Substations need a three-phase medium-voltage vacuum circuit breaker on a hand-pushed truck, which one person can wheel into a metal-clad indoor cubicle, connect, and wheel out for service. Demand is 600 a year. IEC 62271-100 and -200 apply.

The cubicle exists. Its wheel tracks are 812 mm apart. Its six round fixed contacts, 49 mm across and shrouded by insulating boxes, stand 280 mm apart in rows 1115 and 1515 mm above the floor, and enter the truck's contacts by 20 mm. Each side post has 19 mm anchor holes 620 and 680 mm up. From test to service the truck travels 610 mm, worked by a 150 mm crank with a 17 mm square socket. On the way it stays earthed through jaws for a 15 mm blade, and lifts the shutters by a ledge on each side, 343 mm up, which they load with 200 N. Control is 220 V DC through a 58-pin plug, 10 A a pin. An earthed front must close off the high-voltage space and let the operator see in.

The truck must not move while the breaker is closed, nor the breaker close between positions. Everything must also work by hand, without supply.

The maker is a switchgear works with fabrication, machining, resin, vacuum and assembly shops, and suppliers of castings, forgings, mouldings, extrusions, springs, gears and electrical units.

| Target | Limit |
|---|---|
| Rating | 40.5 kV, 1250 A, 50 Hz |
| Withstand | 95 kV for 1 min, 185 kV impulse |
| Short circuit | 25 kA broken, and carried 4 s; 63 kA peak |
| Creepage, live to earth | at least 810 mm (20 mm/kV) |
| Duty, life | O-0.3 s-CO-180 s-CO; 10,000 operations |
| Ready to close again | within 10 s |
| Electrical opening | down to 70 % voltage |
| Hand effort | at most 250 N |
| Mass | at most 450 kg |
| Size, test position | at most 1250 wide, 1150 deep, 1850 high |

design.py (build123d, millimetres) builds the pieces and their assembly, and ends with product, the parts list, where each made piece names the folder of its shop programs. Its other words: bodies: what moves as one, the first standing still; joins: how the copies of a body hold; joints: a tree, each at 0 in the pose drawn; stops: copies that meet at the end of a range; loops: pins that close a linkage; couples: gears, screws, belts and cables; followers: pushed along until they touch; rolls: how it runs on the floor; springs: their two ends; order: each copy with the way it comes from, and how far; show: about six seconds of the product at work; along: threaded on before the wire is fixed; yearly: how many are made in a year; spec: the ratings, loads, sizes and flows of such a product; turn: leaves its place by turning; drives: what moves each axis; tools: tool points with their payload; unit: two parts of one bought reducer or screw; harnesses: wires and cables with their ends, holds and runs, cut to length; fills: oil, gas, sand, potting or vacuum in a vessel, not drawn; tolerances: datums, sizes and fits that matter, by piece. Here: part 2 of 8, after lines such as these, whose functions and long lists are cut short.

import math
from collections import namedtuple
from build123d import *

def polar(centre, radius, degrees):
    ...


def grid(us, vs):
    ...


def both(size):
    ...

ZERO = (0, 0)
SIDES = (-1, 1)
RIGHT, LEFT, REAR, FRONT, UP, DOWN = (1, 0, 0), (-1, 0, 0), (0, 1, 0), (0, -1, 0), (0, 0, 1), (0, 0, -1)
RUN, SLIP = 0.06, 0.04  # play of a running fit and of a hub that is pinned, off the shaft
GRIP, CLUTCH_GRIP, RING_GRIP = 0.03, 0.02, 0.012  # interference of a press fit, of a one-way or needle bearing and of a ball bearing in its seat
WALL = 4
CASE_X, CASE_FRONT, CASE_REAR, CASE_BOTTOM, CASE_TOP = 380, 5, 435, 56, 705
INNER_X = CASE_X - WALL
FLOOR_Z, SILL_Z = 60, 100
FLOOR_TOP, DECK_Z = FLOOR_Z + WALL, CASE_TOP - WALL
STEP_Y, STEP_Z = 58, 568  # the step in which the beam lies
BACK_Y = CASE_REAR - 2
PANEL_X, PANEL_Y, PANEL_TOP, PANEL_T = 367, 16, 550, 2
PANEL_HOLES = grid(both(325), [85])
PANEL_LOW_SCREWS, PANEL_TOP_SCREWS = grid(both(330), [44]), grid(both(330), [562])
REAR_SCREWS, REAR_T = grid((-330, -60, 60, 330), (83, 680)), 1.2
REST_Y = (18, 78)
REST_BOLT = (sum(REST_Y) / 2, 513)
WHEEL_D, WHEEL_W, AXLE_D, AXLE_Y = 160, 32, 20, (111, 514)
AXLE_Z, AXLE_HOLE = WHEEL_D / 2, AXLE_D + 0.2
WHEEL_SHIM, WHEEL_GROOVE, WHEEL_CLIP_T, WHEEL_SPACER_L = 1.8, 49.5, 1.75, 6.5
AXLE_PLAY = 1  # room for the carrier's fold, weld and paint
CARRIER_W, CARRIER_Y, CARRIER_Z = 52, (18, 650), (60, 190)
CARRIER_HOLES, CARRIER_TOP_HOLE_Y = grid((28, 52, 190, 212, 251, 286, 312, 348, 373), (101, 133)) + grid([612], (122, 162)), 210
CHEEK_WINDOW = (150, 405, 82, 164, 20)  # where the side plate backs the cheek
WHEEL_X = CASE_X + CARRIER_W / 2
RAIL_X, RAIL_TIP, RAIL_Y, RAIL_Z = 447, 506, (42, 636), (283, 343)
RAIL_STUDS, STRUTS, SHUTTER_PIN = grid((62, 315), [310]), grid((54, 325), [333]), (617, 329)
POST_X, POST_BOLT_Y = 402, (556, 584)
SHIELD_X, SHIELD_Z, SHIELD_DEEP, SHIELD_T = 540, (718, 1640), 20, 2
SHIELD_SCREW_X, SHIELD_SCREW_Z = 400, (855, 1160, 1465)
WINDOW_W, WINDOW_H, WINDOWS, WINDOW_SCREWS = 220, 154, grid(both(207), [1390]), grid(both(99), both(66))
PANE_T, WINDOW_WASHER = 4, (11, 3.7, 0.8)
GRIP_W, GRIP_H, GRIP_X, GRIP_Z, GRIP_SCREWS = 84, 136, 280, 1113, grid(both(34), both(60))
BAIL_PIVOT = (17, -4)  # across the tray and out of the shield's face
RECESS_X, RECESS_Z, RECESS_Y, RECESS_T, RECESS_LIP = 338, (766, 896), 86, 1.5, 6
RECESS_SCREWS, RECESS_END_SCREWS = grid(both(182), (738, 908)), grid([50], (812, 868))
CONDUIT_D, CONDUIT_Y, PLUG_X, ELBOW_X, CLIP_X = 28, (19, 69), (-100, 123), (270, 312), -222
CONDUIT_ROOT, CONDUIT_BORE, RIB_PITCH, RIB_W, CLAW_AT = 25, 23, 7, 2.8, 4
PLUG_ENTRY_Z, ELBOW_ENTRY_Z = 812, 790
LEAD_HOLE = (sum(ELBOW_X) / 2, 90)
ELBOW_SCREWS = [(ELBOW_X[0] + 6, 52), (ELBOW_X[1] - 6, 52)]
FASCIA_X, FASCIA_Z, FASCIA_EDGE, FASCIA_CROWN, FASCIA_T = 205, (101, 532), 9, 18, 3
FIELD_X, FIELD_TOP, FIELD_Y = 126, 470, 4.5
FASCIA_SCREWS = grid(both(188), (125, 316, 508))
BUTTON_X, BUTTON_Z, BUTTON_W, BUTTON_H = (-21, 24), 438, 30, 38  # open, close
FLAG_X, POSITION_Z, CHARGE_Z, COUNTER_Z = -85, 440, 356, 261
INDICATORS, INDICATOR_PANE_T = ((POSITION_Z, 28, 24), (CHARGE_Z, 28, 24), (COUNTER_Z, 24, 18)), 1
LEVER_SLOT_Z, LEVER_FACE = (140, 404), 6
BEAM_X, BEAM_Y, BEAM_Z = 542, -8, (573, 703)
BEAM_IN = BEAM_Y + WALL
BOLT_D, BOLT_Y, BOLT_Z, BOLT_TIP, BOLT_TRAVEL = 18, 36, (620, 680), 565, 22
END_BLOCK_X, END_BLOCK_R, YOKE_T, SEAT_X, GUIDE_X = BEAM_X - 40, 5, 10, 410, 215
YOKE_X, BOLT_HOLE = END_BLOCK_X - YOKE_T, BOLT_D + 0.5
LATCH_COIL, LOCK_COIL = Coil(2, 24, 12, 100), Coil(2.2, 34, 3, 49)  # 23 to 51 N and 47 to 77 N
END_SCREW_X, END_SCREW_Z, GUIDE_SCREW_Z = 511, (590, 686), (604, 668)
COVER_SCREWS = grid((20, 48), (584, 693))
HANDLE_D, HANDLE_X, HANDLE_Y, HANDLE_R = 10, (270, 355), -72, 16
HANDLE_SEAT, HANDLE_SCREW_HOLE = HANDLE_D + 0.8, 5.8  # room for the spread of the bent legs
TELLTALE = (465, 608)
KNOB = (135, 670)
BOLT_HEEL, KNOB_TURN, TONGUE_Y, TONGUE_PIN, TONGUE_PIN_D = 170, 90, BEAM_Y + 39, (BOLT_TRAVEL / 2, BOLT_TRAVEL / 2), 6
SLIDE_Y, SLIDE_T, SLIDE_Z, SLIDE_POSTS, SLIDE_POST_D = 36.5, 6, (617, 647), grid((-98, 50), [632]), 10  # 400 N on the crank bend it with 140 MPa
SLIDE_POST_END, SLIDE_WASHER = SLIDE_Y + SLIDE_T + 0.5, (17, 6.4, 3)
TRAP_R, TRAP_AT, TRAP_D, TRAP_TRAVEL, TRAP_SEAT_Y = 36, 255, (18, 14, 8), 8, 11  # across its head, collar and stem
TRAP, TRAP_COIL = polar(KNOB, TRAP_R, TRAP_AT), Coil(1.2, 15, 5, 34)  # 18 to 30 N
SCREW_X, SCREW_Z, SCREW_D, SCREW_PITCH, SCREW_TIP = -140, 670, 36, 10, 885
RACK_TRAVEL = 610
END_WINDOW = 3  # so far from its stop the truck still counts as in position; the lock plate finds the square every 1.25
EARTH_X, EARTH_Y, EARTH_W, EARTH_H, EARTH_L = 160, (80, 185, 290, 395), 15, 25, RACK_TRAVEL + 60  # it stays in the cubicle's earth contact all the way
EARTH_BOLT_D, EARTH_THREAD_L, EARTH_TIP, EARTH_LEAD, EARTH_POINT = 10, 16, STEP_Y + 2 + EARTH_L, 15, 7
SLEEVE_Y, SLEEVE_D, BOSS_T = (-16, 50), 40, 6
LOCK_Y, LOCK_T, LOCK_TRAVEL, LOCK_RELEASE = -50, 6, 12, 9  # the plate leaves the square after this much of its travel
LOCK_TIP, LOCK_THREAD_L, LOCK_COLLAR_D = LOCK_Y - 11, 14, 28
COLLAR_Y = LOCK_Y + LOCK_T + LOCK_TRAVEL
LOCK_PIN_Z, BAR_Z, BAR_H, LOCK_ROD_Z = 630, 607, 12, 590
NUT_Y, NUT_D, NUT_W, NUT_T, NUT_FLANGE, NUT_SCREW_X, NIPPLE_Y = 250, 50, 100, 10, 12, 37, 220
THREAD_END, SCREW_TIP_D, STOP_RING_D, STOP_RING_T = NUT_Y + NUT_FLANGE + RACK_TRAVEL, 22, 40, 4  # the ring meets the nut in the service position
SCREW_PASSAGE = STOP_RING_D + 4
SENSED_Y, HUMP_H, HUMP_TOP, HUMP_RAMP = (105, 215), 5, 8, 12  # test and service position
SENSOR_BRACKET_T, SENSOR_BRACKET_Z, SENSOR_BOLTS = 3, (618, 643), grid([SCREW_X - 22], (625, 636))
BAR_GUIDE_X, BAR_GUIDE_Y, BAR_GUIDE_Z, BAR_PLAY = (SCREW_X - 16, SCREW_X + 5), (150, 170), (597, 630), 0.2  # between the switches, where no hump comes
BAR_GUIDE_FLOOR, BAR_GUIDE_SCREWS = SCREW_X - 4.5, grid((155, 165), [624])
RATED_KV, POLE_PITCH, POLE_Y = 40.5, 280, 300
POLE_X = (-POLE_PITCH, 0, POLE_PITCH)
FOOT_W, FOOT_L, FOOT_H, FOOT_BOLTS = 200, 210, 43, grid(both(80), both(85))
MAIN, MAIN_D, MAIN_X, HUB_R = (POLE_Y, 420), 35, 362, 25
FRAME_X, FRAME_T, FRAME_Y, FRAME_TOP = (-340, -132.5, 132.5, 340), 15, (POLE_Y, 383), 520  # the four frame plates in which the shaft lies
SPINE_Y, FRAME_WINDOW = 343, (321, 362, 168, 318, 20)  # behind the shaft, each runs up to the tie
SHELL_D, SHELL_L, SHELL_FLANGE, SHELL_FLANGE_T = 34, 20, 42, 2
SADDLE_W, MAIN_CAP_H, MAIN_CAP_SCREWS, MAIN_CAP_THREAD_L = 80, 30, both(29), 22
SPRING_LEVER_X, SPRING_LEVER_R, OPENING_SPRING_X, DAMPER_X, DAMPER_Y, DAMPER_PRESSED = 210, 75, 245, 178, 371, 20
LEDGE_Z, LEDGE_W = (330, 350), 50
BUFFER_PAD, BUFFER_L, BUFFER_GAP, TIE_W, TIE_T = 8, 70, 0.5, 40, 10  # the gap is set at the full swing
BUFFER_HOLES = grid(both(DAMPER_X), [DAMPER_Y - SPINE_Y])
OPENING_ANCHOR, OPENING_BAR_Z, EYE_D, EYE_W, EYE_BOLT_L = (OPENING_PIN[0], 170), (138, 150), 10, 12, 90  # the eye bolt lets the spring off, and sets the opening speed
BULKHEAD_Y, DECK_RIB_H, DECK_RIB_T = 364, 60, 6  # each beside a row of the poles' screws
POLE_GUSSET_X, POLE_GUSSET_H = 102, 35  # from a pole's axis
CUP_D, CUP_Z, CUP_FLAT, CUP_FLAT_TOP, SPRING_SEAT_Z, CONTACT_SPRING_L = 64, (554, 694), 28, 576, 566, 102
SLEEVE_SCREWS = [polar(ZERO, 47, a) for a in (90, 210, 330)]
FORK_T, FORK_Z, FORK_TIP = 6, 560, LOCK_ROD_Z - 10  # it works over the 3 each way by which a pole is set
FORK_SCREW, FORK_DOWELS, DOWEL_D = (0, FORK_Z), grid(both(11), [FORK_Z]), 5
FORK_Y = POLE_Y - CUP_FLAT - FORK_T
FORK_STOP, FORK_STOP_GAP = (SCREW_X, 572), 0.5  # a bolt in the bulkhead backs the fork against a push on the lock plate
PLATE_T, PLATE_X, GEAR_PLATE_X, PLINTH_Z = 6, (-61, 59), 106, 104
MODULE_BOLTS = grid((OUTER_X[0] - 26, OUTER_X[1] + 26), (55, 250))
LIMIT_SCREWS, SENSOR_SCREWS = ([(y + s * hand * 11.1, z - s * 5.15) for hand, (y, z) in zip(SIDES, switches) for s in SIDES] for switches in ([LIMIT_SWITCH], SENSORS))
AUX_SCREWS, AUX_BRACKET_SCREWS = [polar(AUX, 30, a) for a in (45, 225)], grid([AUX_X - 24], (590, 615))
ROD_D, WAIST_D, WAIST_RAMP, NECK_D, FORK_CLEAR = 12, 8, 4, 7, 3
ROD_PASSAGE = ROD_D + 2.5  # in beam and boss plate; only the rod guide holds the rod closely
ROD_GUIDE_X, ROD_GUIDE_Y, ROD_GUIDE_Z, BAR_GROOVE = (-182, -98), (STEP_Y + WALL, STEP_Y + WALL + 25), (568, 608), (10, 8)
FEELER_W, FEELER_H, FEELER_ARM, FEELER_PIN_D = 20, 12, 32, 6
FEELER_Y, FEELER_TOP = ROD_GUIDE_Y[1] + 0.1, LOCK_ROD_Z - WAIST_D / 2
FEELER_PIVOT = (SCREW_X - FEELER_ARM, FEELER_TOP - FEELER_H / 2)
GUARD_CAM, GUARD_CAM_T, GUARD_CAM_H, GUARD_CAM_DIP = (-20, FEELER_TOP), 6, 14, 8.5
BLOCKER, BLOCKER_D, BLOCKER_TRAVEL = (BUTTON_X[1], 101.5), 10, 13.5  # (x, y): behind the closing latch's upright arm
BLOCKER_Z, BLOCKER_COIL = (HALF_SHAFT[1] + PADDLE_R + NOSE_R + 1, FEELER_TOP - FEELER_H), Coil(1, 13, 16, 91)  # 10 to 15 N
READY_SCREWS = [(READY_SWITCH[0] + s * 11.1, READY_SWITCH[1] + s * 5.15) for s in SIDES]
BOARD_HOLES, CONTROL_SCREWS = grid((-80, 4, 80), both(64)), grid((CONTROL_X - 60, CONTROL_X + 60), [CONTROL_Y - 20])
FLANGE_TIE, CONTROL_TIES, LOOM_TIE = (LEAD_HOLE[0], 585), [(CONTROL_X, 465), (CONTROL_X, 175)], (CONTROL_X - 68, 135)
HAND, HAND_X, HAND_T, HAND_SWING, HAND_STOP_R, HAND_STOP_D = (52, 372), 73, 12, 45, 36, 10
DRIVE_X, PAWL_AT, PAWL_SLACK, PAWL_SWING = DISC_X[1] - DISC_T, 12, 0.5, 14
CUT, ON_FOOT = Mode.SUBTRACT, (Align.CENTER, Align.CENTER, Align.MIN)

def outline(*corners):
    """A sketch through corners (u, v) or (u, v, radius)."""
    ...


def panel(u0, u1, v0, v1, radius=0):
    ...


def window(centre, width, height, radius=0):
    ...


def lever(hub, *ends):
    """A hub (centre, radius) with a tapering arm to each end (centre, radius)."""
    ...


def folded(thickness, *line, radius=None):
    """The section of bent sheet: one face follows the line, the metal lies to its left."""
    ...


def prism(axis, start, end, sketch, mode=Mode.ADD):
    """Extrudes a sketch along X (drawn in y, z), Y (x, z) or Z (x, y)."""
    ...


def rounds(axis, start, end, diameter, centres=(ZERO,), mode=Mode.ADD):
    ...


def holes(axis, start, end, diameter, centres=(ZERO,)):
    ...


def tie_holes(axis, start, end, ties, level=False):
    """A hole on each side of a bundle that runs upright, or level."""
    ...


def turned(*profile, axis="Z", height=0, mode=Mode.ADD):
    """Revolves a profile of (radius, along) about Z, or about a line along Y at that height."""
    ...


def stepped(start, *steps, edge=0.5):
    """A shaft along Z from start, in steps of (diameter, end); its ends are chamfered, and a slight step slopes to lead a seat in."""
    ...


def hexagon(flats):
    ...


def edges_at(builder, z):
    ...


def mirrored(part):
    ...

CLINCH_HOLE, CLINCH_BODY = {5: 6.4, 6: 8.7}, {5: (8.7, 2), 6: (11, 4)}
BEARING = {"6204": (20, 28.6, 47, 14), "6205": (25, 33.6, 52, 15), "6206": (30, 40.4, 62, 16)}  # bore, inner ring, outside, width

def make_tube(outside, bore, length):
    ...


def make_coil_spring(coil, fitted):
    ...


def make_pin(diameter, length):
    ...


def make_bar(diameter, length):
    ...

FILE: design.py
def make_floor():
    sill = PANEL_Y + PANEL_T
    with BuildPart() as floor:
        prism("X", *both(INNER_X), folded(WALL, (sill, SILL_Z), (sill, FLOOR_Z), (BACK_Y, FLOOR_Z), (BACK_Y, SILL_Z)))
        holes("Y", BACK_Y - WALL, BACK_Y, CLINCH_HOLE[6], REAR_SCREWS)
        holes("Z", FLOOR_Z, FLOOR_TOP, EARTH_BOLT_D + 1, grid([EARTH_X], EARTH_Y))
        holes("Z", FLOOR_Z, FLOOR_TOP, CLINCH_HOLE[6], CONTROL_SCREWS + PANEL_LOW_SCREWS)
    return floor.part


def make_top_plate():
    deck, front = (DECK_Z, CASE_TOP), (STEP_Y, STEP_Y + WALL)
    with BuildPart() as top:
        prism("X", *both(INNER_X), folded(WALL, (BACK_Y, 665), (BACK_Y, CASE_TOP), (STEP_Y, CASE_TOP), (STEP_Y, PANEL_TOP + 2)))
        holes("Z", *deck, CUP_D + 12.4, grid(POLE_X, [POLE_Y]))
        holes("Z", *deck, 13.5, [(x + u, POLE_Y + v) for x in POLE_X for u, v in FOOT_BOLTS])
        holes("Z", *deck, 6.6, [(x + u, POLE_Y + v) for x in POLE_X for u, v in SLEEVE_SCREWS])
        holes("Z", *deck, 28, [LEAD_HOLE])
        holes("Y", *front, SCREW_D + 6, [(SCREW_X, SCREW_Z)])
        prism("Y", *front, panel(SCREW_X - 8, SCREW_X + 8, LOCK_ROD_Z - 8, BAR_Z + BAR_H / 2 + HUMP_H + 3, 4), CUT)
        prism("Y", *front, panel(-10, DRIVE_X + 4, PANEL_TOP - 10, BLOCKER_Z[1] + 2, 4), CUT)  # lets the mechanism in
        prism("Y", *front, panel(GUARD_CAM[0] - GUARD_CAM_T, 0, PANEL_TOP - 10, GUARD_CAM[1] + GUARD_CAM_H + 6, 4), CUT)  # lets the guard cam through
        holes("Y", *front, CLINCH_HOLE[6], PANEL_TOP_SCREWS)
        holes("Y", *front, 6.6, AUX_BRACKET_SCREWS)
        tie_holes("Y", *front, [FLANGE_TIE])
        holes("Y", BACK_Y - WALL, BACK_Y, CLINCH_HOLE[6], REAR_SCREWS)
        prism("Y", BACK_Y - WALL, BACK_Y, window((SCREW_X, SCREW_Z - SCREW_PASSAGE / 2), SCREW_PASSAGE, 2 * SCREW_PASSAGE, 20), CUT)
    return top.part


def racking_passage(thickness):
    """Close holes for the lead screw with its stop ring, the position bar and the interlock rod."""
    holes("Z", 0, thickness, SCREW_PASSAGE, [(SCREW_X, SCREW_Z)])
    holes("Z", 0, thickness, ROD_D + 4, [(SCREW_X, LOCK_ROD_Z)])
    prism("Z", 0, thickness, panel(SCREW_X - 6, SCREW_X + 6, LOCK_ROD_Z, BAR_Z + BAR_H / 2 + HUMP_H + 4, 2), CUT)


def plain_frame_plate(stock=0):
    (front, rear), (nose, heel), saddle = FRAME_Y, (MAIN[0] + y for y in both(SADDLE_W / 2)), MAIN[1] + stock
    with BuildPart() as plate:
        prism("X", *both(FRAME_T / 2), outline((front, FLOOR_TOP), (rear, FLOOR_TOP), (rear, FRAME_TOP), (SPINE_Y, FRAME_TOP), (SPINE_Y, MAIN[1] + 10), (heel - stock, MAIN[1] + 10),
                                               (heel - stock, saddle), (nose, saddle), (nose, MAIN[1] - 40, 10), (front, MAIN[1] - 100, 40)))
        prism("X", *both(FRAME_T), panel(*FRAME_WINDOW), CUT)
    return plate.part


def make_frame_plate():
    """The contact springs and the cam press the main shaft down into its saddle; the shoulder behind that locates the cap."""
    with BuildPart() as plate:
        add(plain_frame_plate())
        holes("X", *both(FRAME_T), SHELL_D, [MAIN])
        holes("Z", MAIN[1] - MAIN_CAP_THREAD_L, MAIN[1], 8, [(0, MAIN[0] + y) for y in MAIN_CAP_SCREWS])
    return plate.part


def make_post_tie():
    with BuildPart() as tie:
        prism("X", *both(INNER_X), panel(0, TIE_W, 0, TIE_T))
        holes("Z", 0, TIE_T, 12, BUFFER_HOLES)
    return tie.part


def make_bulkhead():
    """Ties the poles to the main shaft's frame plates against the contact springs; the racking drive passes through it."""
    low = FRAME_TOP + TIE_T
    with BuildPart() as bulkhead:
        prism("Z", 0, WALL, panel(*both(INNER_X), low, DECK_Z))
        racking_passage(WALL)
        holes("Z", 0, WALL, 10.5, [FORK_STOP])
        holes("Z", 0, WALL, 100, grid((*POLE_X, -SCREW_X), [(low + DECK_Z) / 2]))
        for x in both(DAMPER_X):
            prism("Z", 0, WALL, window((x, low), 36, 60, 10), CUT)
    return bulkhead.part


def make_deck_rib(start, end):
    with BuildPart() as rib:
        prism("X", start, end, panel(0, DECK_RIB_T, -DECK_RIB_H, 0))
    return rib.part


def make_left_deck_rib():
    return make_deck_rib(-INNER_X, SCREW_X - NUT_W / 2)


def make_right_deck_rib():
    return make_deck_rib(SCREW_X + NUT_W / 2, INNER_X)


def make_deck_gusset():  # leads the racking force from the nut bracket to the bulkhead
    with BuildPart() as gusset:
        prism("Y", NUT_Y - NUT_T + DECK_RIB_T, BULKHEAD_Y, panel(*both(WALL / 2), -DECK_RIB_H, 0))
    return gusset.part


def make_pole_gusset():  # backs a rear pole screw against the side force of a short circuit
    front, rear = BULKHEAD_Y + WALL, BACK_Y - WALL
    with BuildPart() as gusset:
        prism("Z", *both(WALL / 2), outline((front, -POLE_GUSSET_H), (rear, -POLE_GUSSET_H), (rear, -6), (rear - 6, 0), (front, 0)))
    return gusset.part


def make_ledge(thread, side):  # carries the damper or the stop bolt
    reach, front = DAMPER_X - FRAME_X[2] - FRAME_T / 2, SPINE_Y - DAMPER_Y
    with BuildPart() as ledge:
        prism("Z", *LEDGE_Z, panel(*sorted((-side * reach, side * 23)), front, front + LEDGE_W))
        holes("Z", *LEDGE_Z, thread)
    return ledge.part


def make_stop_ledge():
    return make_ledge(12, -1)


def make_damper_ledge():
    return make_ledge(ABSORBER_D, 1)


def make_opening_anchor():  # spans two frame plates
    half = (OPENING_BAR_Z[1] - OPENING_BAR_Z[0]) / 2
    with BuildPart() as anchor:
        prism("Z", *both(half), panel(FRAME_X[2] + FRAME_T / 2, FRAME_X[3] - FRAME_T / 2, *both(12.5)))
        holes("Z", *both(half), EYE_D + 1, [(OPENING_SPRING_X, 0)])
    return anchor.part


def make_plinth():
    with BuildPart() as plinth:
        prism("Y", 32, SPINE_Y, folded(PLATE_T, (125, FLOOR_TOP), (125, PLINTH_Z), (-125, PLINTH_Z), (-125, FLOOR_TOP), radius=8))
        holes("Z", PLINTH_Z - PLATE_T, PLINTH_Z, 12.5, MODULE_BOLTS)
        prism("Z", PLINTH_Z - PLATE_T, PLINTH_Z, panel(*both(100), 90, 215, 20), CUT)
    return plinth.part


def make_nut_bracket():
    half, knee, seat = NUT_W / 2, DECK_Z - DECK_RIB_H, NUT_D + 0.5
    with BuildPart() as bracket:
        prism("Z", 0, NUT_T, outline((-half, DECK_Z), (-half, knee), (-18, 572, 8), (18, 572, 8), (half, knee), (half, DECK_Z)))
        holes("Z", 0, NUT_T, seat, [(0, SCREW_Z)])
        prism("Z", 0, NUT_T, panel(*both(seat / 2), SCREW_Z, DECK_Z), CUT)
        holes("Z", 0, NUT_T, 10, grid(both(NUT_SCREW_X), [SCREW_Z]))
        holes("Z", 0, NUT_T, ROD_D + 1.5, [(0, LOCK_ROD_Z)])
        holes("Z", 0, NUT_T, 4, [(x - SCREW_X, z) for x, z in SENSOR_BOLTS])
        prism("Z", 0, NUT_T, window((0, BAR_Z + HUMP_H / 2), 8, BAR_H + HUMP_H + 1), CUT)
    return bracket.part


def make_lifting_pin():
    with BuildPart() as pin:
        stepped(-WALL, (19.8, 0), (28, 20), (44, 28), edge=1)
    return pin.part


def carrier_wall(faces):
    prism("X", *faces, panel(593, CARRIER_Y[1], CARRIER_Z[0], 95), CUT)
    holes("X", *faces, AXLE_HOLE, grid(AXLE_Y, [AXLE_Z]))


def make_carrier_cheek():
    with BuildPart() as cheek:
        prism("X", 0, WALL, panel(*CARRIER_Y, CARRIER_Z[0], CARRIER_Z[1] - WALL))
        carrier_wall((0, WALL))
        prism("X", 0, WALL, panel(*CHEEK_WINDOW), CUT)
    return cheek.part


def make_right_wheel_carrier():
    outer, (low, high) = CASE_X + CARRIER_W, CARRIER_Z
    faces = (outer - WALL, outer)
    with BuildPart() as carrier:
        prism("Y", *CARRIER_Y, folded(WALL, (outer, low), (outer, high), (CASE_X, high)))
        carrier_wall(faces)
        holes("X", *faces, 18, grid((249, 392), [92]))
        holes("X", *faces, 6, CARRIER_HOLES)
        holes("Z", high - WALL, high, 6, [(WHEEL_X, CARRIER_TOP_HOLE_Y)])
        holes("Z", high - WALL, high, 9, grid([POST_X], POST_BOLT_Y))
    return carrier.part


def make_left_wheel_carrier():
    return mirrored(make_right_wheel_carrier())


def make_wheel():
    """Both bearings lie in one bore, against a circlip in its middle."""
    rim, half, seat = WHEEL_D / 2, WHEEL_W / 2, (BEARING["6204"][2] - RING_GRIP) / 2
    with BuildPart() as wheel:
        turned((seat + 0.5, -half), (rim, -half, 3), (rim, half, 3), (seat + 0.5, half), (seat, half - 1), (seat, 1 - half))
        holes("Z", *both(WHEEL_CLIP_T / 2 + 0.05), WHEEL_GROOVE)
    return wheel.part


def make_wheel_spacer():
    return make_tube(28, AXLE_D + 0.5, WHEEL_SPACER_L)


def make_axle():
    d, clip = AXLE_D - 0.02, CARRIER_W + AXLE_PLAY
    with BuildPart() as axle:
        stepped(-3, (28, 0), (d, clip), (19, clip + 1.3), (d, clip + 4))
    return axle.part


def make_right_rail_bracket():
    with BuildPart() as bracket:
        prism("Y", RAIL_Y[0], 335, folded(WALL, (CASE_X + WALL, 236), (CASE_X + WALL, RAIL_Z[0] - 3), (RAIL_X - WALL, RAIL_Z[0] - 3), (RAIL_X - WALL, 322)))
        holes("X", RAIL_X - 2 * WALL, RAIL_X, 9, RAIL_STUDS)
    return bracket.part


def make_left_rail_bracket():
    return mirrored(make_right_rail_bracket())


def make_rail_strut():
    return make_bar(20, RAIL_X - WALL - CASE_X)


def make_right_shutter_rail():
    low, high = RAIL_Z
    with BuildPart() as rail:
        prism("Y", RAIL_Y[0], 570, folded(WALL, (RAIL_X, low), (RAIL_X, high - WALL), (RAIL_TIP, high - WALL)))
        prism("X", RAIL_X - WALL, RAIL_X, outline((570, low), (RAIL_Y[1], low), (RAIL_Y[1], high + 2, 8), (576, high + 2), (576, high - 12), (570, high - 12)))
        holes("X", RAIL_X - WALL, RAIL_X, 8, RAIL_STUDS)
        holes("X", RAIL_X - WALL, RAIL_X, 20.2, [SHUTTER_PIN])
    return rail.part


def make_left_shutter_rail():
    return mirrored(make_right_shutter_rail())


def make_shutter_pin():
    return make_pin(20, 150)


def make_rail_post():
    back = SHUTTER_PIN[0] - 10
    with BuildPart() as post:
        prism("X", *both(17), folded(WALL, (542, CARRIER_Z[1]), (back, CARRIER_Z[1]), (back, RAIL_Z[1])))
        holes("Z", CARRIER_Z[1], CARRIER_Z[1] + WALL, 9, grid([0], POST_BOLT_Y))
    return post.part


def make_beam_rest():
    top, half = BEAM_Z[0] - 0.5 - WALL, (REST_Y[1] - REST_Y[0]) / 2
    with BuildPart() as rest:
        prism("Y", *both(half), folded(WALL, (WALL, 485), (WALL, top), (36, top)))
        prism("X", 0, WALL, window((0, REST_BOLT[1] + 10), 11, 36, 5.4), CUT)
    return rest.part


def make_earth_bar():
    """Stands on edge under a bare strip of the floor and is bolted from above, so that the cubicle's jaws have both its flanks from end to end."""
    half, point, shoulder = EARTH_W / 2, EARTH_POINT / 2, EARTH_TIP - EARTH_LEAD
    with BuildPart() as bar:
        prism("X", 0, EARTH_H, outline((EARTH_TIP - EARTH_L, -half), (shoulder, -half), (EARTH_TIP, -point), (EARTH_TIP, point), (shoulder, half), (EARTH_TIP - EARTH_L, half)))
        holes("X", 0, EARTH_THREAD_L, EARTH_BOLT_D, grid(EARTH_Y, [0]))
    return bar.part


def make_front_panel():
    back = PANEL_Y + PANEL_T
    with BuildPart() as cover:
        prism("X", *both(PANEL_X), folded(PANEL_T, (STEP_Y, FLOOR_Z), (back, FLOOR_Z), (back, PANEL_TOP - PANEL_T), (STEP_Y, PANEL_TOP - PANEL_T), (STEP_Y, BEAM_Z[0] - 2)))
        prism("Y", PANEL_Y, back, panel(-135, 135, 125, 505, 10), CUT)
        holes("Y", PANEL_Y, STEP_Y, 6.6, PANEL_TOP_SCREWS)
        holes("Z", FLOOR_Z - PANEL_T, FLOOR_Z, 6.6, PANEL_LOW_SCREWS)
        holes("Y", PANEL_Y, back, 4, FASCIA_SCREWS)
        holes("Y", PANEL_Y, back, 5, PANEL_HOLES)
    return cover.part


def fascia_form(inset):
    """The solid so far inside the fascia's skin: bowed across its width, with a flat field sunk into it."""
    (low, high), field = FASCIA_Z, PANEL_Y - FIELD_Y - inset
    with BuildSketch() as bow:
        with BuildLine():
            arc = ThreePointArc((-FASCIA_X, FASCIA_EDGE - inset), (0, FASCIA_CROWN - inset), (FASCIA_X, FASCIA_EDGE - inset))
            Polyline(arc @ 0, (-FASCIA_X - 1, 0), (FASCIA_X + 1, 0), arc @ 1)
        make_face()
    with BuildPart() as form:
        extrude(panel(*both(FASCIA_X - inset), low + inset, high - inset, 14 - inset), FASCIA_CROWN + 1, taper=3)
        prism("Y", low - 1, high + 1, bow.sketch, Mode.INTERSECT)
        extrude(Pos(0, 0, field) * panel(*both(FIELD_X + inset / 2), low - 20, FIELD_TOP + inset / 2, 5), FASCIA_CROWN, taper=-40, mode=CUT)
        for level, radius in ((-1, 6 - inset), (0, 1.5 + inset)):
            ramp = form.faces().filter_by(lambda face: 0.5 < face.normal_at().Z < 0.7).edges()
            flat = form.faces().filter_by(lambda face: face.normal_at().Z > 0.99).sort_by(Axis.Z)[level]
            fillet([edge for edge in flat.edges() if edge in ramp], radius)
        skirt = form.faces().filter_by(lambda face: abs(face.normal_at().Z) < 0.1).edges()
        fillet([edge for edge in form.faces().filter_by(lambda face: face.normal_at().Z > 0.5).edges() if edge in skirt], 4.5 - inset)
    return form.part


def make_fascia():
    outside, inside = fascia_form(0), fascia_form(FASCIA_T)
    with BuildPart() as fascia:
        add(outside)
        add(inside, mode=CUT)
        with Locations(*FASCIA_SCREWS):
            Cone(3.4, 3.6, FASCIA_EDGE, align=ON_FOOT)
        fillet(fascia.edges(Select.NEW), 1)
        with Locations(*FASCIA_SCREWS):
            Cone(1.45, 1.35, 8, align=ON_FOOT, mode=CUT)
        fillet(edges_at(fascia, 8), 0.6)
        for x in BUTTON_X:
            prism("Z", 0, FASCIA_CROWN, window((x, BUTTON_Z), BUTTON_W + 1, BUTTON_H + 1, 3), CUT)
        for z, width, height in INDICATORS:
            prism("Z", 0, FASCIA_CROWN, window((FLAG_X, z), width, height, 2), CUT)
        prism("Z", 0, FASCIA_CROWN, panel(HAND_X - 9, HAND_X + 9, *LEVER_SLOT_Z, 6), CUT)
    return fascia.part


def make_indicator_pane():  # closes the fascia's three windows
    with BuildPart() as pane:
        prism("Z", 0, INDICATOR_PANE_T, window(ZERO, 44, POSITION_Z - COUNTER_Z + 40, 4))
    return pane.part


def make_rear_cover():
    with BuildPart() as cover:
        prism("Z", 0, REAR_T, panel(*both(INNER_X - 2), FLOOR_Z + 8, CASE_TOP - 6, 4))
        racking_passage(REAR_T)
        holes("Z", 0, REAR_T, 6.6, REAR_SCREWS)
    return cover.part


# ---------------------------------------------------------------- shield

def make_shield():
    (low, high), t, bend = SHIELD_Z, SHIELD_T, 2 * SHIELD_T
    with BuildPart() as shield:
        prism("Z", low + bend, high - bend, folded(t, (-SHIELD_X, SHIELD_DEEP), (-SHIELD_X, 0), (SHIELD_X, 0), (SHIELD_X, SHIELD_DEEP)))
        prism("X", *both(SHIELD_X - bend), folded(t, (SHIELD_DEEP, high), (0, high), (0, low), (SHIELD_DEEP, low)))
        prism("Y", 0, t, panel(*both(RECESS_X), RECESS_Z[0], RECESS_Z[1] - RECESS_LIP, 2), CUT)
        for x, z in WINDOWS:
            prism("Y", 0, t, window((x, z), 190, 136, 30), CUT)
            holes("Y", 0, t, 7.5, [(x + u, z + v) for u, v in WINDOW_SCREWS])
        for x in both(GRIP_X):
            prism("Y", 0, t, window((x, GRIP_Z), 61, 109, 6), CUT)
            holes("Y", 0, t, 4.5, [(x + u, GRIP_Z + v) for u, v in GRIP_SCREWS])
        holes("Y", 0, t, 9, grid(both(SHIELD_SCREW_X), SHIELD_SCREW_Z) + RECESS_SCREWS)
    return shield.part


def barrel(width, height, radius):
    """A rectangle with bowed sides and round corners."""
    u, v, bow = width / 2, height / 2, 10
    with BuildSketch() as sketch:
        with BuildLine():
            for s in SIDES:
                ThreePointArc((s * (u - bow), -s * (v - bow)), (s * u, 0), (s * (u - bow), s * (v - bow)))
                ThreePointArc((s * (u - bow), s * (v - bow)), (0, s * v), (-s * (u - bow), s * (v - bow)))
        make_face()
        fillet(sketch.vertices(), radius)
    return sketch.sketch


def make_window_frame():
    """Its four bosses pass through shield and pane; the screws draw the pane against the shield."""
    high, wall, tip = 5.5, 2.5, 0.3 - SHIELD_T - PANE_T
    with BuildPart() as frame:
        extrude(window(ZERO, WINDOW_W, WINDOW_H, 9), high, taper=5)
        prism("Z", 0, high - wall, window(ZERO, WINDOW_W - 2 * wall, WINDOW_H - 2 * wall, 6.5) - barrel(184 + 2 * wall, 130 + 2 * wall, 22.5), CUT)
        loft([barrel(184, 130, 19.5), Pos(0, 0, high) * barrel(185, 131, 20)], mode=CUT)
        with Locations(*[(u, v, tip) for u, v in WINDOW_SCREWS]):
            Cone(3.3, 3.5, high - wall - tip, align=ON_FOOT)
            Cone(1.45, 1.35, 9.6, align=ON_FOOT, mode=CUT)
        fillet(edges_at(frame, high - wall), 0.8)
        fillet(edges_at(frame, tip + 9.6), 0.6)
    return frame.part


def make_window_pane():
    with BuildPart() as pane:
        prism("Z", 0, PANE_T, window(ZERO, WINDOW_W, WINDOW_H, 8))
        holes("Z", 0, PANE_T, 7.5, WINDOW_SCREWS)
    return pane.part


def make_grip_tray():
    with BuildPart() as tray:
        prism("Z", 0, 2.5, window(ZERO, GRIP_W, GRIP_H, 8))
        fillet(tray.edges().group_by(Axis.Z)[-1], 1.5)
        prism("Z", -14, 0, window(ZERO, 60, 108, 6))
        prism("Z", -12, 3, window(ZERO, 56, 100, 5), CUT)
        holes("Y", *both(53), 7.2, [BAIL_PIVOT])
        holes("Z", 0, 3, 4.5, GRIP_SCREWS)
    return tray.part


def make_grip_bail():
    u, w = BAIL_PIVOT
    with BuildPart() as bail:
        with BuildLine() as path:
            FilletPolyline((u, -44, w), (-20, -44, w), (-20, 44, w), (u, 44, w), radius=8)
        with BuildSketch(Plane(path.line @ 0, z_dir=path.line % 0)):
            Circle(3.2)
        sweep()
        rounds("Y", -52.8, -39, 7, [BAIL_PIVOT])
        rounds("Y", 39, 52.8, 7, [BAIL_PIVOT])
    return bail.part


def make_sign(width, height):
    with BuildPart() as sign:
        prism("Z", 0, 0.5, window(ZERO, width, height, 2))
    return sign.part


def make_instruction_plate():
    return make_sign(912, 68)


def make_rating_plate():
    return make_sign(144, 66)


def make_recess_box():
    (low, high), t = RECESS_Z, RECESS_T
    lip, back, ear = SHIELD_T + t, RECESS_Y + t, RECESS_X + t
    with BuildPart() as box:
        prism("X", *both(RECESS_X), folded(t, (lip, 726), (lip, low - t), (back, low - t), (back, high + t), (lip, high + t), (lip, 922)))
        prism("Z", low + 6, high - 6, folded(t, (-ear, 36), (-ear, RECESS_Y), (ear, RECESS_Y), (ear, 36)))
        holes("X", *both(ear + t), CLINCH_HOLE[5], RECESS_END_SCREWS)
        holes("Y", SHIELD_T, lip, 9, RECESS_SCREWS)
        holes("Z", low - t, low, 24, [(sum(ELBOW_X) / 2, CONDUIT_Y[1])])
        holes("Z", low - t, low, 4.5, ELBOW_SCREWS)
    return box.part


def make_recess_end():
    low, high = RECESS_Z
    with BuildPart() as end:
        prism("Z", 0, RECESS_T, panel(SHIELD_T, RECESS_Y - RECESS_T, low - 4, high + 4, 2))
        holes("Z", 0, RECESS_T, 5.5, RECESS_END_SCREWS)
    return end.part


def make_lead_cover():  # screens the control wires from the poles
    x, y = LEAD_HOLE
    with BuildPart() as cover:
        prism("Z", CASE_TOP, RECESS_Z[0] - 3, folded(2, (x + 26, STEP_Y + 8), (x + 26, y + 24), (x - 26, y + 24), (x - 26, STEP_Y + 8)))
    return cover.part


def make_deck_strip():
    """Closes the slot between deck and shield, with the beam below it or not; it is cut out round the lead cover."""
    front, rear, t, x = SHIELD_DEEP + 2, STEP_Y + 32, SHIELD_T, LEAD_HOLE[0]
    with BuildPart() as strip:
        prism("X", *both(INNER_X - 1), folded(t, (front, SHIELD_Z[0] + 10), (front, CASE_TOP), (rear, CASE_TOP)))
        prism("Z", CASE_TOP, CASE_TOP + t, panel(x - 28, x + 28, STEP_Y + 6, rear + 4, 2), CUT)
    return strip.part


def make_conduit_clip():
    half = CONDUIT_D / 2 + 1
    leg = [(half, 0), (half, 45), (half - 4, 54), (half + 2, 68), (half - 4, 82)]
    with BuildPart() as clip:
        prism("X", *both(10), folded(1, *[(-y, z) for y, z in leg[::-1]], *leg, radius=4))
    return clip.part


def make_control_plug():
    (tail, nose), y, low, claw = PLUG_X, CONDUIT_Y[0], RECESS_Z[0], conduit_claw(1)
    with BuildPart() as plug:
        prism("X", -56, nose, panel(y - 27, y + 27, low + 2, low + 72, 4))
        prism("Y", y - 24, y + 24, outline((tail, low + 8, 5), (-56, low + 4), (-56, low + 70), (tail, low + 72, 5)))
        prism("X", -56, -24, panel(y - 36, y + 30, low, low + 77, 4))  # the locking stirrup
        prism("Y", y - 24, y - 23, panel(tail + 8, tail + 38, low + 60, low + 63), CUT)
        prism("X", nose - 16, nose, panel(y - 23, y + 23, low + 6, low + 68, 3), CUT)
        rounds("X", nose - 16, nose - 4, 2.5, grid([y - 17.5 + 7 * k for k in range(6)], [low + 10 + 6 * k for k in range(10)])[1:-1])
        rounds("Y", y - 29, y - 27, 8, grid([nose - 20], (low + 18, low + 56)))
        holes("X", tail, tail + 15, CONDUIT_D, [(y, PLUG_ENTRY_Z)])
        add(claw)
    return plug.part


def conduit_path():
    """Up from the elbow, along the recess's roof, and down and back along its floor to the plug."""
    (front, back), clear = CONDUIT_Y, CONDUIT_D / 2 + 1
    lying, hung, turn = RECESS_Z[0] + clear, RECESS_Z[1] - clear, clear - RECESS_X + 4
    with BuildLine() as path:
        FilletPolyline((ELBOW_X[0] + 10, back, ELBOW_ENTRY_Z), (205, back, ELBOW_ENTRY_Z), (150, back, hung), (turn, back, hung), (turn, front, lying),
                       (-195, front, lying), (-125, front, PLUG_ENTRY_Z), (PLUG_X[0] + 15, front, PLUG_ENTRY_Z), radius=45)
    return path.wire()


def conduit_claw(end):
    """The rib in a fitting that snaps into the last groove of the conduit."""
    return Pos(conduit_path() @ end) * across(-CLAW_AT - 2) * make_tube(CONDUIT_D + 1, CONDUIT_D - 1.2, 2)


def make_conduit():
    path, first = conduit_path(), CLAW_AT - RIB_W / 2
    count = round(path.length / RIB_PITCH)
    ribs = [(first + (path.length - 2 * first) * k / count) / path.length for k in range(count + 1)]
    rib = make_tube(CONDUIT_D, (CONDUIT_ROOT + CONDUIT_BORE) / 2, RIB_W)
    with BuildPart() as conduit:
        with BuildSketch(Plane(path @ 0, z_dir=LEFT)):
            Circle(CONDUIT_ROOT / 2)
            Circle(CONDUIT_BORE / 2, mode=CUT)
        sweep(path=path)
        with Locations(*[Plane(path @ share, z_dir=path % share).offset(-RIB_W / 2) for share in ribs]):
            add(rib)
    return conduit.part


def make_conduit_elbow():
    (mouth, heel), y, low, claw = ELBOW_X, CONDUIT_Y[1], RECESS_Z[0], conduit_claw(0)
    with BuildPart() as elbow:
        prism("Y", y - 22, y + 15.5, outline((mouth, low), (heel, low), (heel, low + 46, 12), (mouth, low + 46, 3)))
        holes("X", mouth, mouth + 10, CONDUIT_D, [(y, ELBOW_ENTRY_Z)])
        holes("X", mouth, heel - 8, 25, [(y, ELBOW_ENTRY_Z)])
        holes("Z", low, ELBOW_ENTRY_Z, 20, [((mouth + heel) / 2, y)])
        holes("Z", low, low + 10, 4, ELBOW_SCREWS)
        add(claw)
    return elbow.part

# ---------------------------------------------------------------- beam and racking drive

def make_beam():
    (low, high), face = BEAM_Z, (BEAM_Y, BEAM_IN)
    near, far = HANDLE_X[0] - BOLT_TRAVEL - HANDLE_D / 2, HANDLE_X[1] + HANDLE_D / 2 + 1
    with BuildPart() as beam:
        prism("X", *both(BEAM_X), folded(WALL, (STEP_Y, high), (BEAM_Y, high), (BEAM_Y, low), (STEP_Y, low)))
        for s in SIDES:
            prism("Y", *face, window((s * (near + far) / 2, BOLT_Z[0]), far - near, 12, 5), CUT)
        prism("Y", *face, panel(388, TELLTALE[0] + 6, TELLTALE[1] - 4, TELLTALE[1] + 4, 3), CUT)
        holes("Y", *face, 9, grid(both(END_SCREW_X), END_SCREW_Z) + grid(both(GUIDE_X), GUIDE_SCREW_Z))
        holes("Y", *face, SLEEVE_D + 0.2, [(SCREW_X, SCREW_Z)])
        holes("Y", *face, 12.5, [(SCREW_X, LOCK_PIN_Z)])
        holes("Y", *face, ROD_PASSAGE, [(SCREW_X, LOCK_ROD_Z)])
        holes("Y", *face, 22.5, [KNOB])
    return beam.part


def make_right_end_block():
    low, high = BEAM_Z[0] + WALL + 0.5, BEAM_Z[1] - WALL - 0.5
    with BuildPart() as block:
        prism("X", END_BLOCK_X, BEAM_X, outline((BEAM_IN, low, END_BLOCK_R), (STEP_Y - 2, low), (STEP_Y - 2, high), (BEAM_IN, high, END_BLOCK_R)))
        holes("X", END_BLOCK_X, BEAM_X, BOLT_HOLE, grid([BOLT_Y], BOLT_Z))
        holes("X", BEAM_X - 12, BEAM_X, 5, COVER_SCREWS)
        holes("Y", BEAM_IN, BEAM_IN + 18, 8, grid([END_SCREW_X], END_SCREW_Z))
    return block.part


def make_left_end_block():
    return mirrored(make_right_end_block())


def make_end_cover():
    with BuildPart() as cover:
        prism("Z", 0, 3, panel(BEAM_Y, STEP_Y, *BEAM_Z, 6))
        holes("Z", 0, 3, BOLT_D + 1, grid([BOLT_Y], BOLT_Z))
        holes("Z", 0, 3, 5.5, COVER_SCREWS)
    return cover.part


def make_bolt_guide():
    with BuildPart() as guide:
        prism("Z", *both(8), panel(BEAM_IN, 51, 592, 680))
        holes("Z", *both(8), BOLT_HOLE, [(BOLT_Y, BOLT_Z[0])])
        holes("X", BEAM_IN, BEAM_IN + 18, 8, grid(GUIDE_SCREW_Z, [0]))
    return guide.part


def make_spring_seat():
    top, z = BEAM_Z[1] - WALL, BOLT_Z[1]
    with BuildPart() as seat:
        prism("Z", *both(3), outline((BEAM_IN, 660), (55, 660), (55, top), (BEAM_IN + 6, top), (BEAM_IN, top - 6)))
        prism("Z", *both(3), panel(BOLT_Y - 9.5, 80, z - 9.5, z + 9.5, 9), CUT)
    return seat.part


def make_latch_bolt():
    with BuildPart() as bolt:
        stepped(BOLT_HEEL, (BOLT_D, BOLT_TIP), edge=2)
        holes("X", -BOLT_D, 0, HANDLE_SEAT, grid([0], HANDLE_X))
        holes("X", 0, BOLT_D, HANDLE_SCREW_HOLE, grid([0], HANDLE_X))
        holes("X", 6, BOLT_D, 10, grid([0], HANDLE_X))
    return bolt.part


def make_latch_pin():
    with BuildPart() as pin:
        stepped(SEAT_X - 12, (BOLT_D, BOLT_TIP), edge=2)
    return pin.part


def make_latch_yoke():
    with BuildPart() as yoke:
        prism("Z", *both(YOKE_T / 2), lever(((BOLT_Y, BOLT_Z[0]), 17), ((BOLT_Y, BOLT_Z[1]), 17)))
        holes("Z", *both(YOKE_T / 2), BOLT_D + 0.2, grid([BOLT_Y], BOLT_Z))
    return yoke.part


def make_telltale_pin():
    return make_bar(6, 90)


def make_latch_spring():
    return make_coil_spring(LATCH_COIL, YOKE_X - SEAT_X)


def make_latch_handle():
    half = (HANDLE_X[1] - HANDLE_X[0]) / 2
    with BuildPart() as handle:
        with BuildLine() as path:
            FilletPolyline((-half, BOLT_Y), (-half, HANDLE_Y), (half, HANDLE_Y), (half, BOLT_Y), radius=HANDLE_R)
        with BuildSketch(Plane(path.line @ 0, z_dir=path.line % 0)):
            Circle(HANDLE_D / 2)
        sweep()
        holes("Y", BOLT_Y - 13, BOLT_Y, 5, grid(both(half), [0]))
    return handle.part


def make_lock_housing():
    with BuildPart() as housing:
        stepped(-38, (22, 0), (60, 6), edge=1)
        holes("Z", -38, 6, 14.1)
    return housing.part


def make_lock_knob():
    with BuildPart() as knob:
        turned((0, -39), (7, -39), (7, 6.1), (28, 6.1), (26, 22, 5), (0, 22))
        prism("Z", 18, 36, lever((ZERO, 17), (polar(ZERO, 54, -30), 5)))
        fillet(knob.edges().group_by(Axis.Z)[-1], 3)
        prism("Z", -43, -39, window(ZERO, 9, 9))
        holes("Z", -43, -31, 5)
    return knob.part


def make_lock_tongue():
    """Turned down, it stands before the right bolt's heel; its keyhole then lies before the trap pin's collar."""
    face = KNOB[0] + 2 - BOLT_HEEL
    track = [polar(ZERO, TRAP_R, TRAP_AT - KNOB_TURN * k / 2) for k in range(3)]
    with BuildPart() as tongue:
        prism("Z", 0, WALL, outline((19, 23, 12), (-60, 23, 6), (-60, face, 6), (-36, face), (-22, -48, 10), (4, -48, 8), (19, -14, 8)))
        prism("Z", 0, WALL, window(ZERO, 9.2, 9.2), CUT)
        with BuildSketch():
            SlotArc(Edge.make_three_point_arc(*track), TRAP_D[2] + 1)
        extrude(amount=WALL, both=True, mode=CUT)
        holes("Z", 0, WALL, TRAP_D[1] + 1, track[-1:])
        holes("Z", 0, WALL, TONGUE_PIN_D - GRIP, [TONGUE_PIN])
    return tongue.part


def make_lock_slide():
    """Open, it stands behind the lock guide pin and bars the crank. The tongue shifts it to the left bolt's heel, and its hole before that pin."""
    (low, high), toe = SLIDE_Z, BOLT_TRAVEL + 1 - BOLT_HEEL
    fork, under, top = KNOB[0] + TONGUE_PIN[0], KNOB[1] + 6, KNOB[1] + 26
    with BuildPart() as bar:
        prism("Z", 0, SLIDE_T, outline((toe, low), (100, low, 8), (122, 660, 8), (122, under, 4), (fork + 14, under, 3), (fork + 14, top, 6), (104, top, 8), (80, high, 8), (toe, high, 3)))
        prism("Z", 0, SLIDE_T, window((fork, under), TONGUE_PIN_D + 0.2, 28, 3), CUT)
        holes("Z", 0, SLIDE_T, 14, [(SCREW_X + BOLT_TRAVEL, LOCK_PIN_Z)])
        with BuildSketch():
            with Locations(*[(x + BOLT_TRAVEL / 2, z) for x, z in SLIDE_POSTS]):
                SlotCenterToCenter(BOLT_TRAVEL, SLIDE_POST_D + 0.3)
        extrude(amount=SLIDE_T, mode=CUT)
    return bar.part


def make_slide_post():
    with BuildPart() as post:
        stepped(BEAM_IN, (16, SLIDE_Y - 0.1), (SLIDE_POST_D, SLIDE_POST_END))
        holes("Z", SLIDE_POST_END - 15, SLIDE_POST_END, 6)
    return post.part


def make_trap_tube():
    return make_tube(TRAP_D[0] + 4, TRAP_D[0], TONGUE_Y - 1 - BEAM_IN)


def make_trap_pin():
    """The truck holds it in. Once the truck leaves the beam, its collar enters the tongue, and neither knob nor bolts can be moved."""
    head, collar, stem = TRAP_D
    with BuildPart() as pin:
        stepped(TRAP_SEAT_Y, (head - 0.3, TONGUE_Y - TRAP_TRAVEL), (collar, TONGUE_Y - END_WINDOW), (stem, STEP_Y))
        chamfer(edges_at(pin, TONGUE_Y - END_WINDOW).sort_by(SortBy.RADIUS)[-1], 0.5)
    return pin.part


def make_trap_spring():
    return make_coil_spring(TRAP_COIL, TRAP_SEAT_Y - BEAM_IN)


def make_boss_plate():
    with BuildPart() as plate:
        prism("Z", 0, BOSS_T, outline((-230, 592, 5), (-170, 592), (-170, 576, 5), (-108, 576, 5), (-108, 701, 20), (-172, 701, 15), (-172, 681), (-230, 681, 5)))
        holes("Z", 0, BOSS_T, SLEEVE_D + 0.5, [(SCREW_X, SCREW_Z)])
        holes("Z", 0, BOSS_T, 12.5, [(SCREW_X, LOCK_PIN_Z)])
        holes("Z", 0, BOSS_T, ROD_PASSAGE, [(SCREW_X, LOCK_ROD_Z)])
        holes("Z", 0, BOSS_T, 9, grid([-GUIDE_X], GUIDE_SCREW_Z))
    return plate.part


def make_screw_sleeve():
    with BuildPart() as sleeve:
        add(make_tube(SLEEVE_D, SCREW_BUSH.outside - GRIP, SLEEVE_Y[1] - SLEEVE_Y[0]))
        chamfer(sleeve.edges().filter_by(GeomType.CIRCLE), 0.5)
    return sleeve.part


def make_lead_screw():
    """Rolled Tr36x10, left-handed, with machined ends; z runs along the truck's y."""
    r, shoulder, clip = SCREW_D / 2, SLEEVE_Y[1] + 3.7, THREAD_END + STOP_RING_T
    first = NUT_Y - 80
    with BuildPart() as groove:
        with BuildLine() as helix:
            Helix(SCREW_PITCH, SCREW_PITCH, r, lefthand=True)
        with BuildSketch(Plane.XZ):
            Polygon((r - 5.5, -1.7), (r + 1, -3.4), (r + 1, 3.4), (r - 5.5, 1.7), align=None)
        sweep(path=helix.line, is_frenet=True)
    with BuildPart() as screw:
        stepped(LOCK_Y + LOCK_RELEASE - 1, (16, COLLAR_Y), (25 - RUN, shoulder), (SCREW_D, THREAD_END), (SCREW_TIP_D, clip), (SCREW_TIP_D - 1, clip + 1.3), (SCREW_TIP_D, SCREW_TIP))
        prism("Z", LOCK_Y - 12, LOCK_Y + LOCK_RELEASE, window(ZERO, 17, 17, 2))  # square 17 for the crank
        holes("X", *both(r), 5, [(0, COLLAR_Y + 6)])
        with Locations(*[Pos(0, 0, z) * Rot(0, 0, 90) for z in range(first, THREAD_END + 4, SCREW_PITCH)]):
            add(groove.part, mode=CUT)
    return screw.part


def make_lead_nut():
    with BuildPart() as nut:
        rounds("Z", -50, 0, NUT_D)
        prism("Z", 0, NUT_FLANGE, window(ZERO, 96, 52, 10))
        holes("Z", -50, NUT_FLANGE, SCREW_D)
        holes("Z", 0, NUT_FLANGE, 11, grid(both(NUT_SCREW_X), [0]))
        holes("X", 0, NUT_D / 2, 6, [(0, NIPPLE_Y - NUT_Y)])
    return nut.part


def make_travel_stop_ring():
    return make_tube(STOP_RING_D, SCREW_TIP_D + 0.2, STOP_RING_T)


def make_screw_collar():
    with BuildPart() as collar:
        add(make_tube(40, 25, SLEEVE_Y[0] - 3.7 - COLLAR_Y))
        holes("X", *both(20), 5, [(0, 6)])
    return collar.part


def make_lock_plate():
    """Its eight-pointed hole takes the screw's square at each eighth of a turn."""
    pin, rod = (0, LOCK_PIN_Z - SCREW_Z), (0, LOCK_ROD_Z - SCREW_Z)
    with BuildPart() as plate:
        prism("Z", 0, LOCK_T, lever((pin, 27), (ZERO, 33), (rod, 13)))
        for turn in (0, 45):
            prism("Z", 0, LOCK_T, Rot(0, 0, turn) * window(ZERO, 17.6, 17.6, 1), CUT)
        holes("Z", 0, LOCK_T, 8.2, [pin, rod])
    return plate.part


def make_lock_spring():
    return make_coil_spring(LOCK_COIL, BEAM_Y - BOSS_T - LOCK_Y - LOCK_T)


def make_lock_guide_pin():
    shoulder = LOCK_Y + LOCK_T
    with BuildPart() as pin:
        stepped(LOCK_TIP, (8, shoulder), (LOCK_COLLAR_D, shoulder + 12), (12, BEAM_IN), (9, BEAM_IN + 1.15), (12, SLIDE_Y - 1), edge=1)
    return pin.part


def make_interlock_rod():
    """The fork rises into its neck in the test position, and behind its end in service; there, with the crank off, a waist lies over the feeler."""
    neck, r, shoulder = FORK_Y - FORK_CLEAR, ROD_D / 2, LOCK_Y + LOCK_T
    with BuildPart() as rod:
        stepped(LOCK_TIP, (8, shoulder), (ROD_D, neck), (NECK_D, neck + FORK_T + 2 * FORK_CLEAR + END_WINDOW), (ROD_D, neck + RACK_TRAVEL - END_WINDOW))
        for near in (FEELER_Y - 1, FEELER_Y + RACK_TRAVEL - END_WINDOW):
            far = near + FEELER_W + END_WINDOW + 1
            turned((r, near - WAIST_RAMP), (WAIST_D / 2, near), (WAIST_D / 2, far), (r, far + WAIST_RAMP), mode=CUT)
    return rod.part


def make_position_bar():
    """One hump lifts the roller of the test position's switch, the other that of the service position."""
    edge, top = BAR_H / 2, HUMP_TOP / 2
    with BuildPart() as bar:
        prism("Y", BEAM_IN, NUT_Y + RACK_TRAVEL + 16, window(ZERO, 6, BAR_H))
        for y in (SENSED_Y[0], SENSED_Y[1] + RACK_TRAVEL):
            prism("X", *both(3), outline((y - top - HUMP_RAMP, edge), (y + top + HUMP_RAMP, edge), (y + top, edge + HUMP_H), (y - top, edge + HUMP_H)))
    return bar.part


def make_position_switch_bracket():
    face, seat, t = NUT_Y - NUT_T, SCREW_X - MICROSWITCH_T / 2, SENSOR_BRACKET_T
    with BuildPart() as bracket:
        prism("Z", *SENSOR_BRACKET_Z, folded(t, (seat, SENSED_Y[0] - 14), (seat, face), (SCREW_X - 32, face)))
        prism("X", seat - t, seat, window((sum(SENSED_Y) / 2, BAR_GUIDE_Z[1] + 20), 56, 40, 5), CUT)  # the wires leave here
        holes("X", seat - t, seat, 3, SENSOR_SCREWS + BAR_GUIDE_SCREWS)
        for bolt in SENSOR_BOLTS:
            prism("Y", face - t, face, window(bolt, 4.5, 7.5, 2.2), CUT)  # the bar guide finds its height on the bar
    return bracket.part


def make_bar_guide():
    """Holds the position bar to the switches' own bracket within 0.2; a roller goes 1.9 past its switching point, and has 1.5 left."""
    (back, nose), (low, high), face = BAR_GUIDE_X, BAR_GUIDE_Z, BAR_GUIDE_FACE
    with BuildPart() as guide:
        prism("Y", *BAR_GUIDE_Y, panel(back, nose, low, high))
        prism("Y", *BAR_GUIDE_Y, panel(face, nose, SENSOR_BRACKET_Z[0], high), CUT)
        prism("Y", *BAR_GUIDE_Y, panel(BAR_GUIDE_FLOOR, nose, *[BAR_Z + z for z in both(BAR_H / 2 + BAR_PLAY)]), CUT)
        holes("X", back, face, 3.4, BAR_GUIDE_SCREWS)
    return guide.part


def make_interlock_fork():
    """Two dowels in the spring cup take its inertia at each opening; the screw only holds it on."""
    low, high, tip = FORK_Z - 12, FORK_Z + 12, FORK_TIP
    with BuildPart() as fork:
        prism("Z", 0, FORK_T, outline((20, low), (20, high), (SCREW_X + 14, high, 4), (SCREW_X + 14, tip), (SCREW_X - 14, tip), (SCREW_X - 14, low - 6, 4), (SCREW_X + 40, low - 6), (SCREW_X + 60, low)))
        prism("Z", 0, FORK_T, window((SCREW_X, tip), NECK_D + 2, 48, 3), CUT)
        holes("Z", 0, FORK_T, 8.5, [FORK_SCREW])
        holes("Z", 0, FORK_T, DOWEL_D - GRIP, FORK_DOWELS)
    return fork.part


# ---------------------------------------------------------------- closing interlock

def make_rod_guide():
    """Backs the interlock rod against the feeler, and carries the feeler's pivot and switch."""
    (front, rear), top, (wide, deep) = ROD_GUIDE_Y, ROD_GUIDE_Z[1], BAR_GROOVE
    with BuildPart() as guide:
        prism("Y", front, rear, panel(*ROD_GUIDE_X, *ROD_GUIDE_Z))
        prism("Y", front, rear, window((SCREW_X, top), wide, 2 * deep), CUT)
        holes("Y", front, rear, ROD_D + 0.5, [(SCREW_X, LOCK_ROD_Z)])
        holes("Y", rear - 12, rear, 5, [FEELER_PIVOT])
        holes("Y", rear - 8, rear, 3, READY_SCREWS)
    return guide.part


def make_feeler():
    """Lies under the interlock rod, and is wide enough to bridge the fork's neck."""
    with BuildPart() as feeler:
        prism("Y", 0, FEELER_W, panel(-9, BLOCKER[0] - FEELER_PIVOT[0] + BLOCKER_D, *both(FEELER_H / 2)))
        holes("Y", 0, FEELER_W, FEELER_PIN_D)
    return feeler.part


def make_feeler_pivot():
    shoulder = FEELER_W + 0.2
    with BuildPart() as screw:
        stepped(-9.5, (5, 0), (FEELER_PIN_D - SLIP, shoulder), (10, shoulder + 4.5))
        prism("Z", shoulder + 2, shoulder + 4.5, hexagon(3), CUT)
    return screw.part


def make_guard_cam():
    """The first turns of the crank bring the pressed rod's waist back over the feeler; this cam on the beam then holds the feeler down."""
    ramp, clear = FEELER_Y + FEELER_W, 2
    with BuildPart() as cam:
        prism("X", *both(GUARD_CAM_T / 2), outline((BEAM_IN, clear), (ramp, clear, 2), (ramp + 11, -GUARD_CAM_DIP, 3), (ramp + 18, -GUARD_CAM_DIP, 3),
                                                   (ramp + 36, clear + GUARD_CAM_H / 2, 3), (ramp + 24, clear + GUARD_CAM_H, 3), (BEAM_IN, clear + GUARD_CAM_H)))
    return cam.part
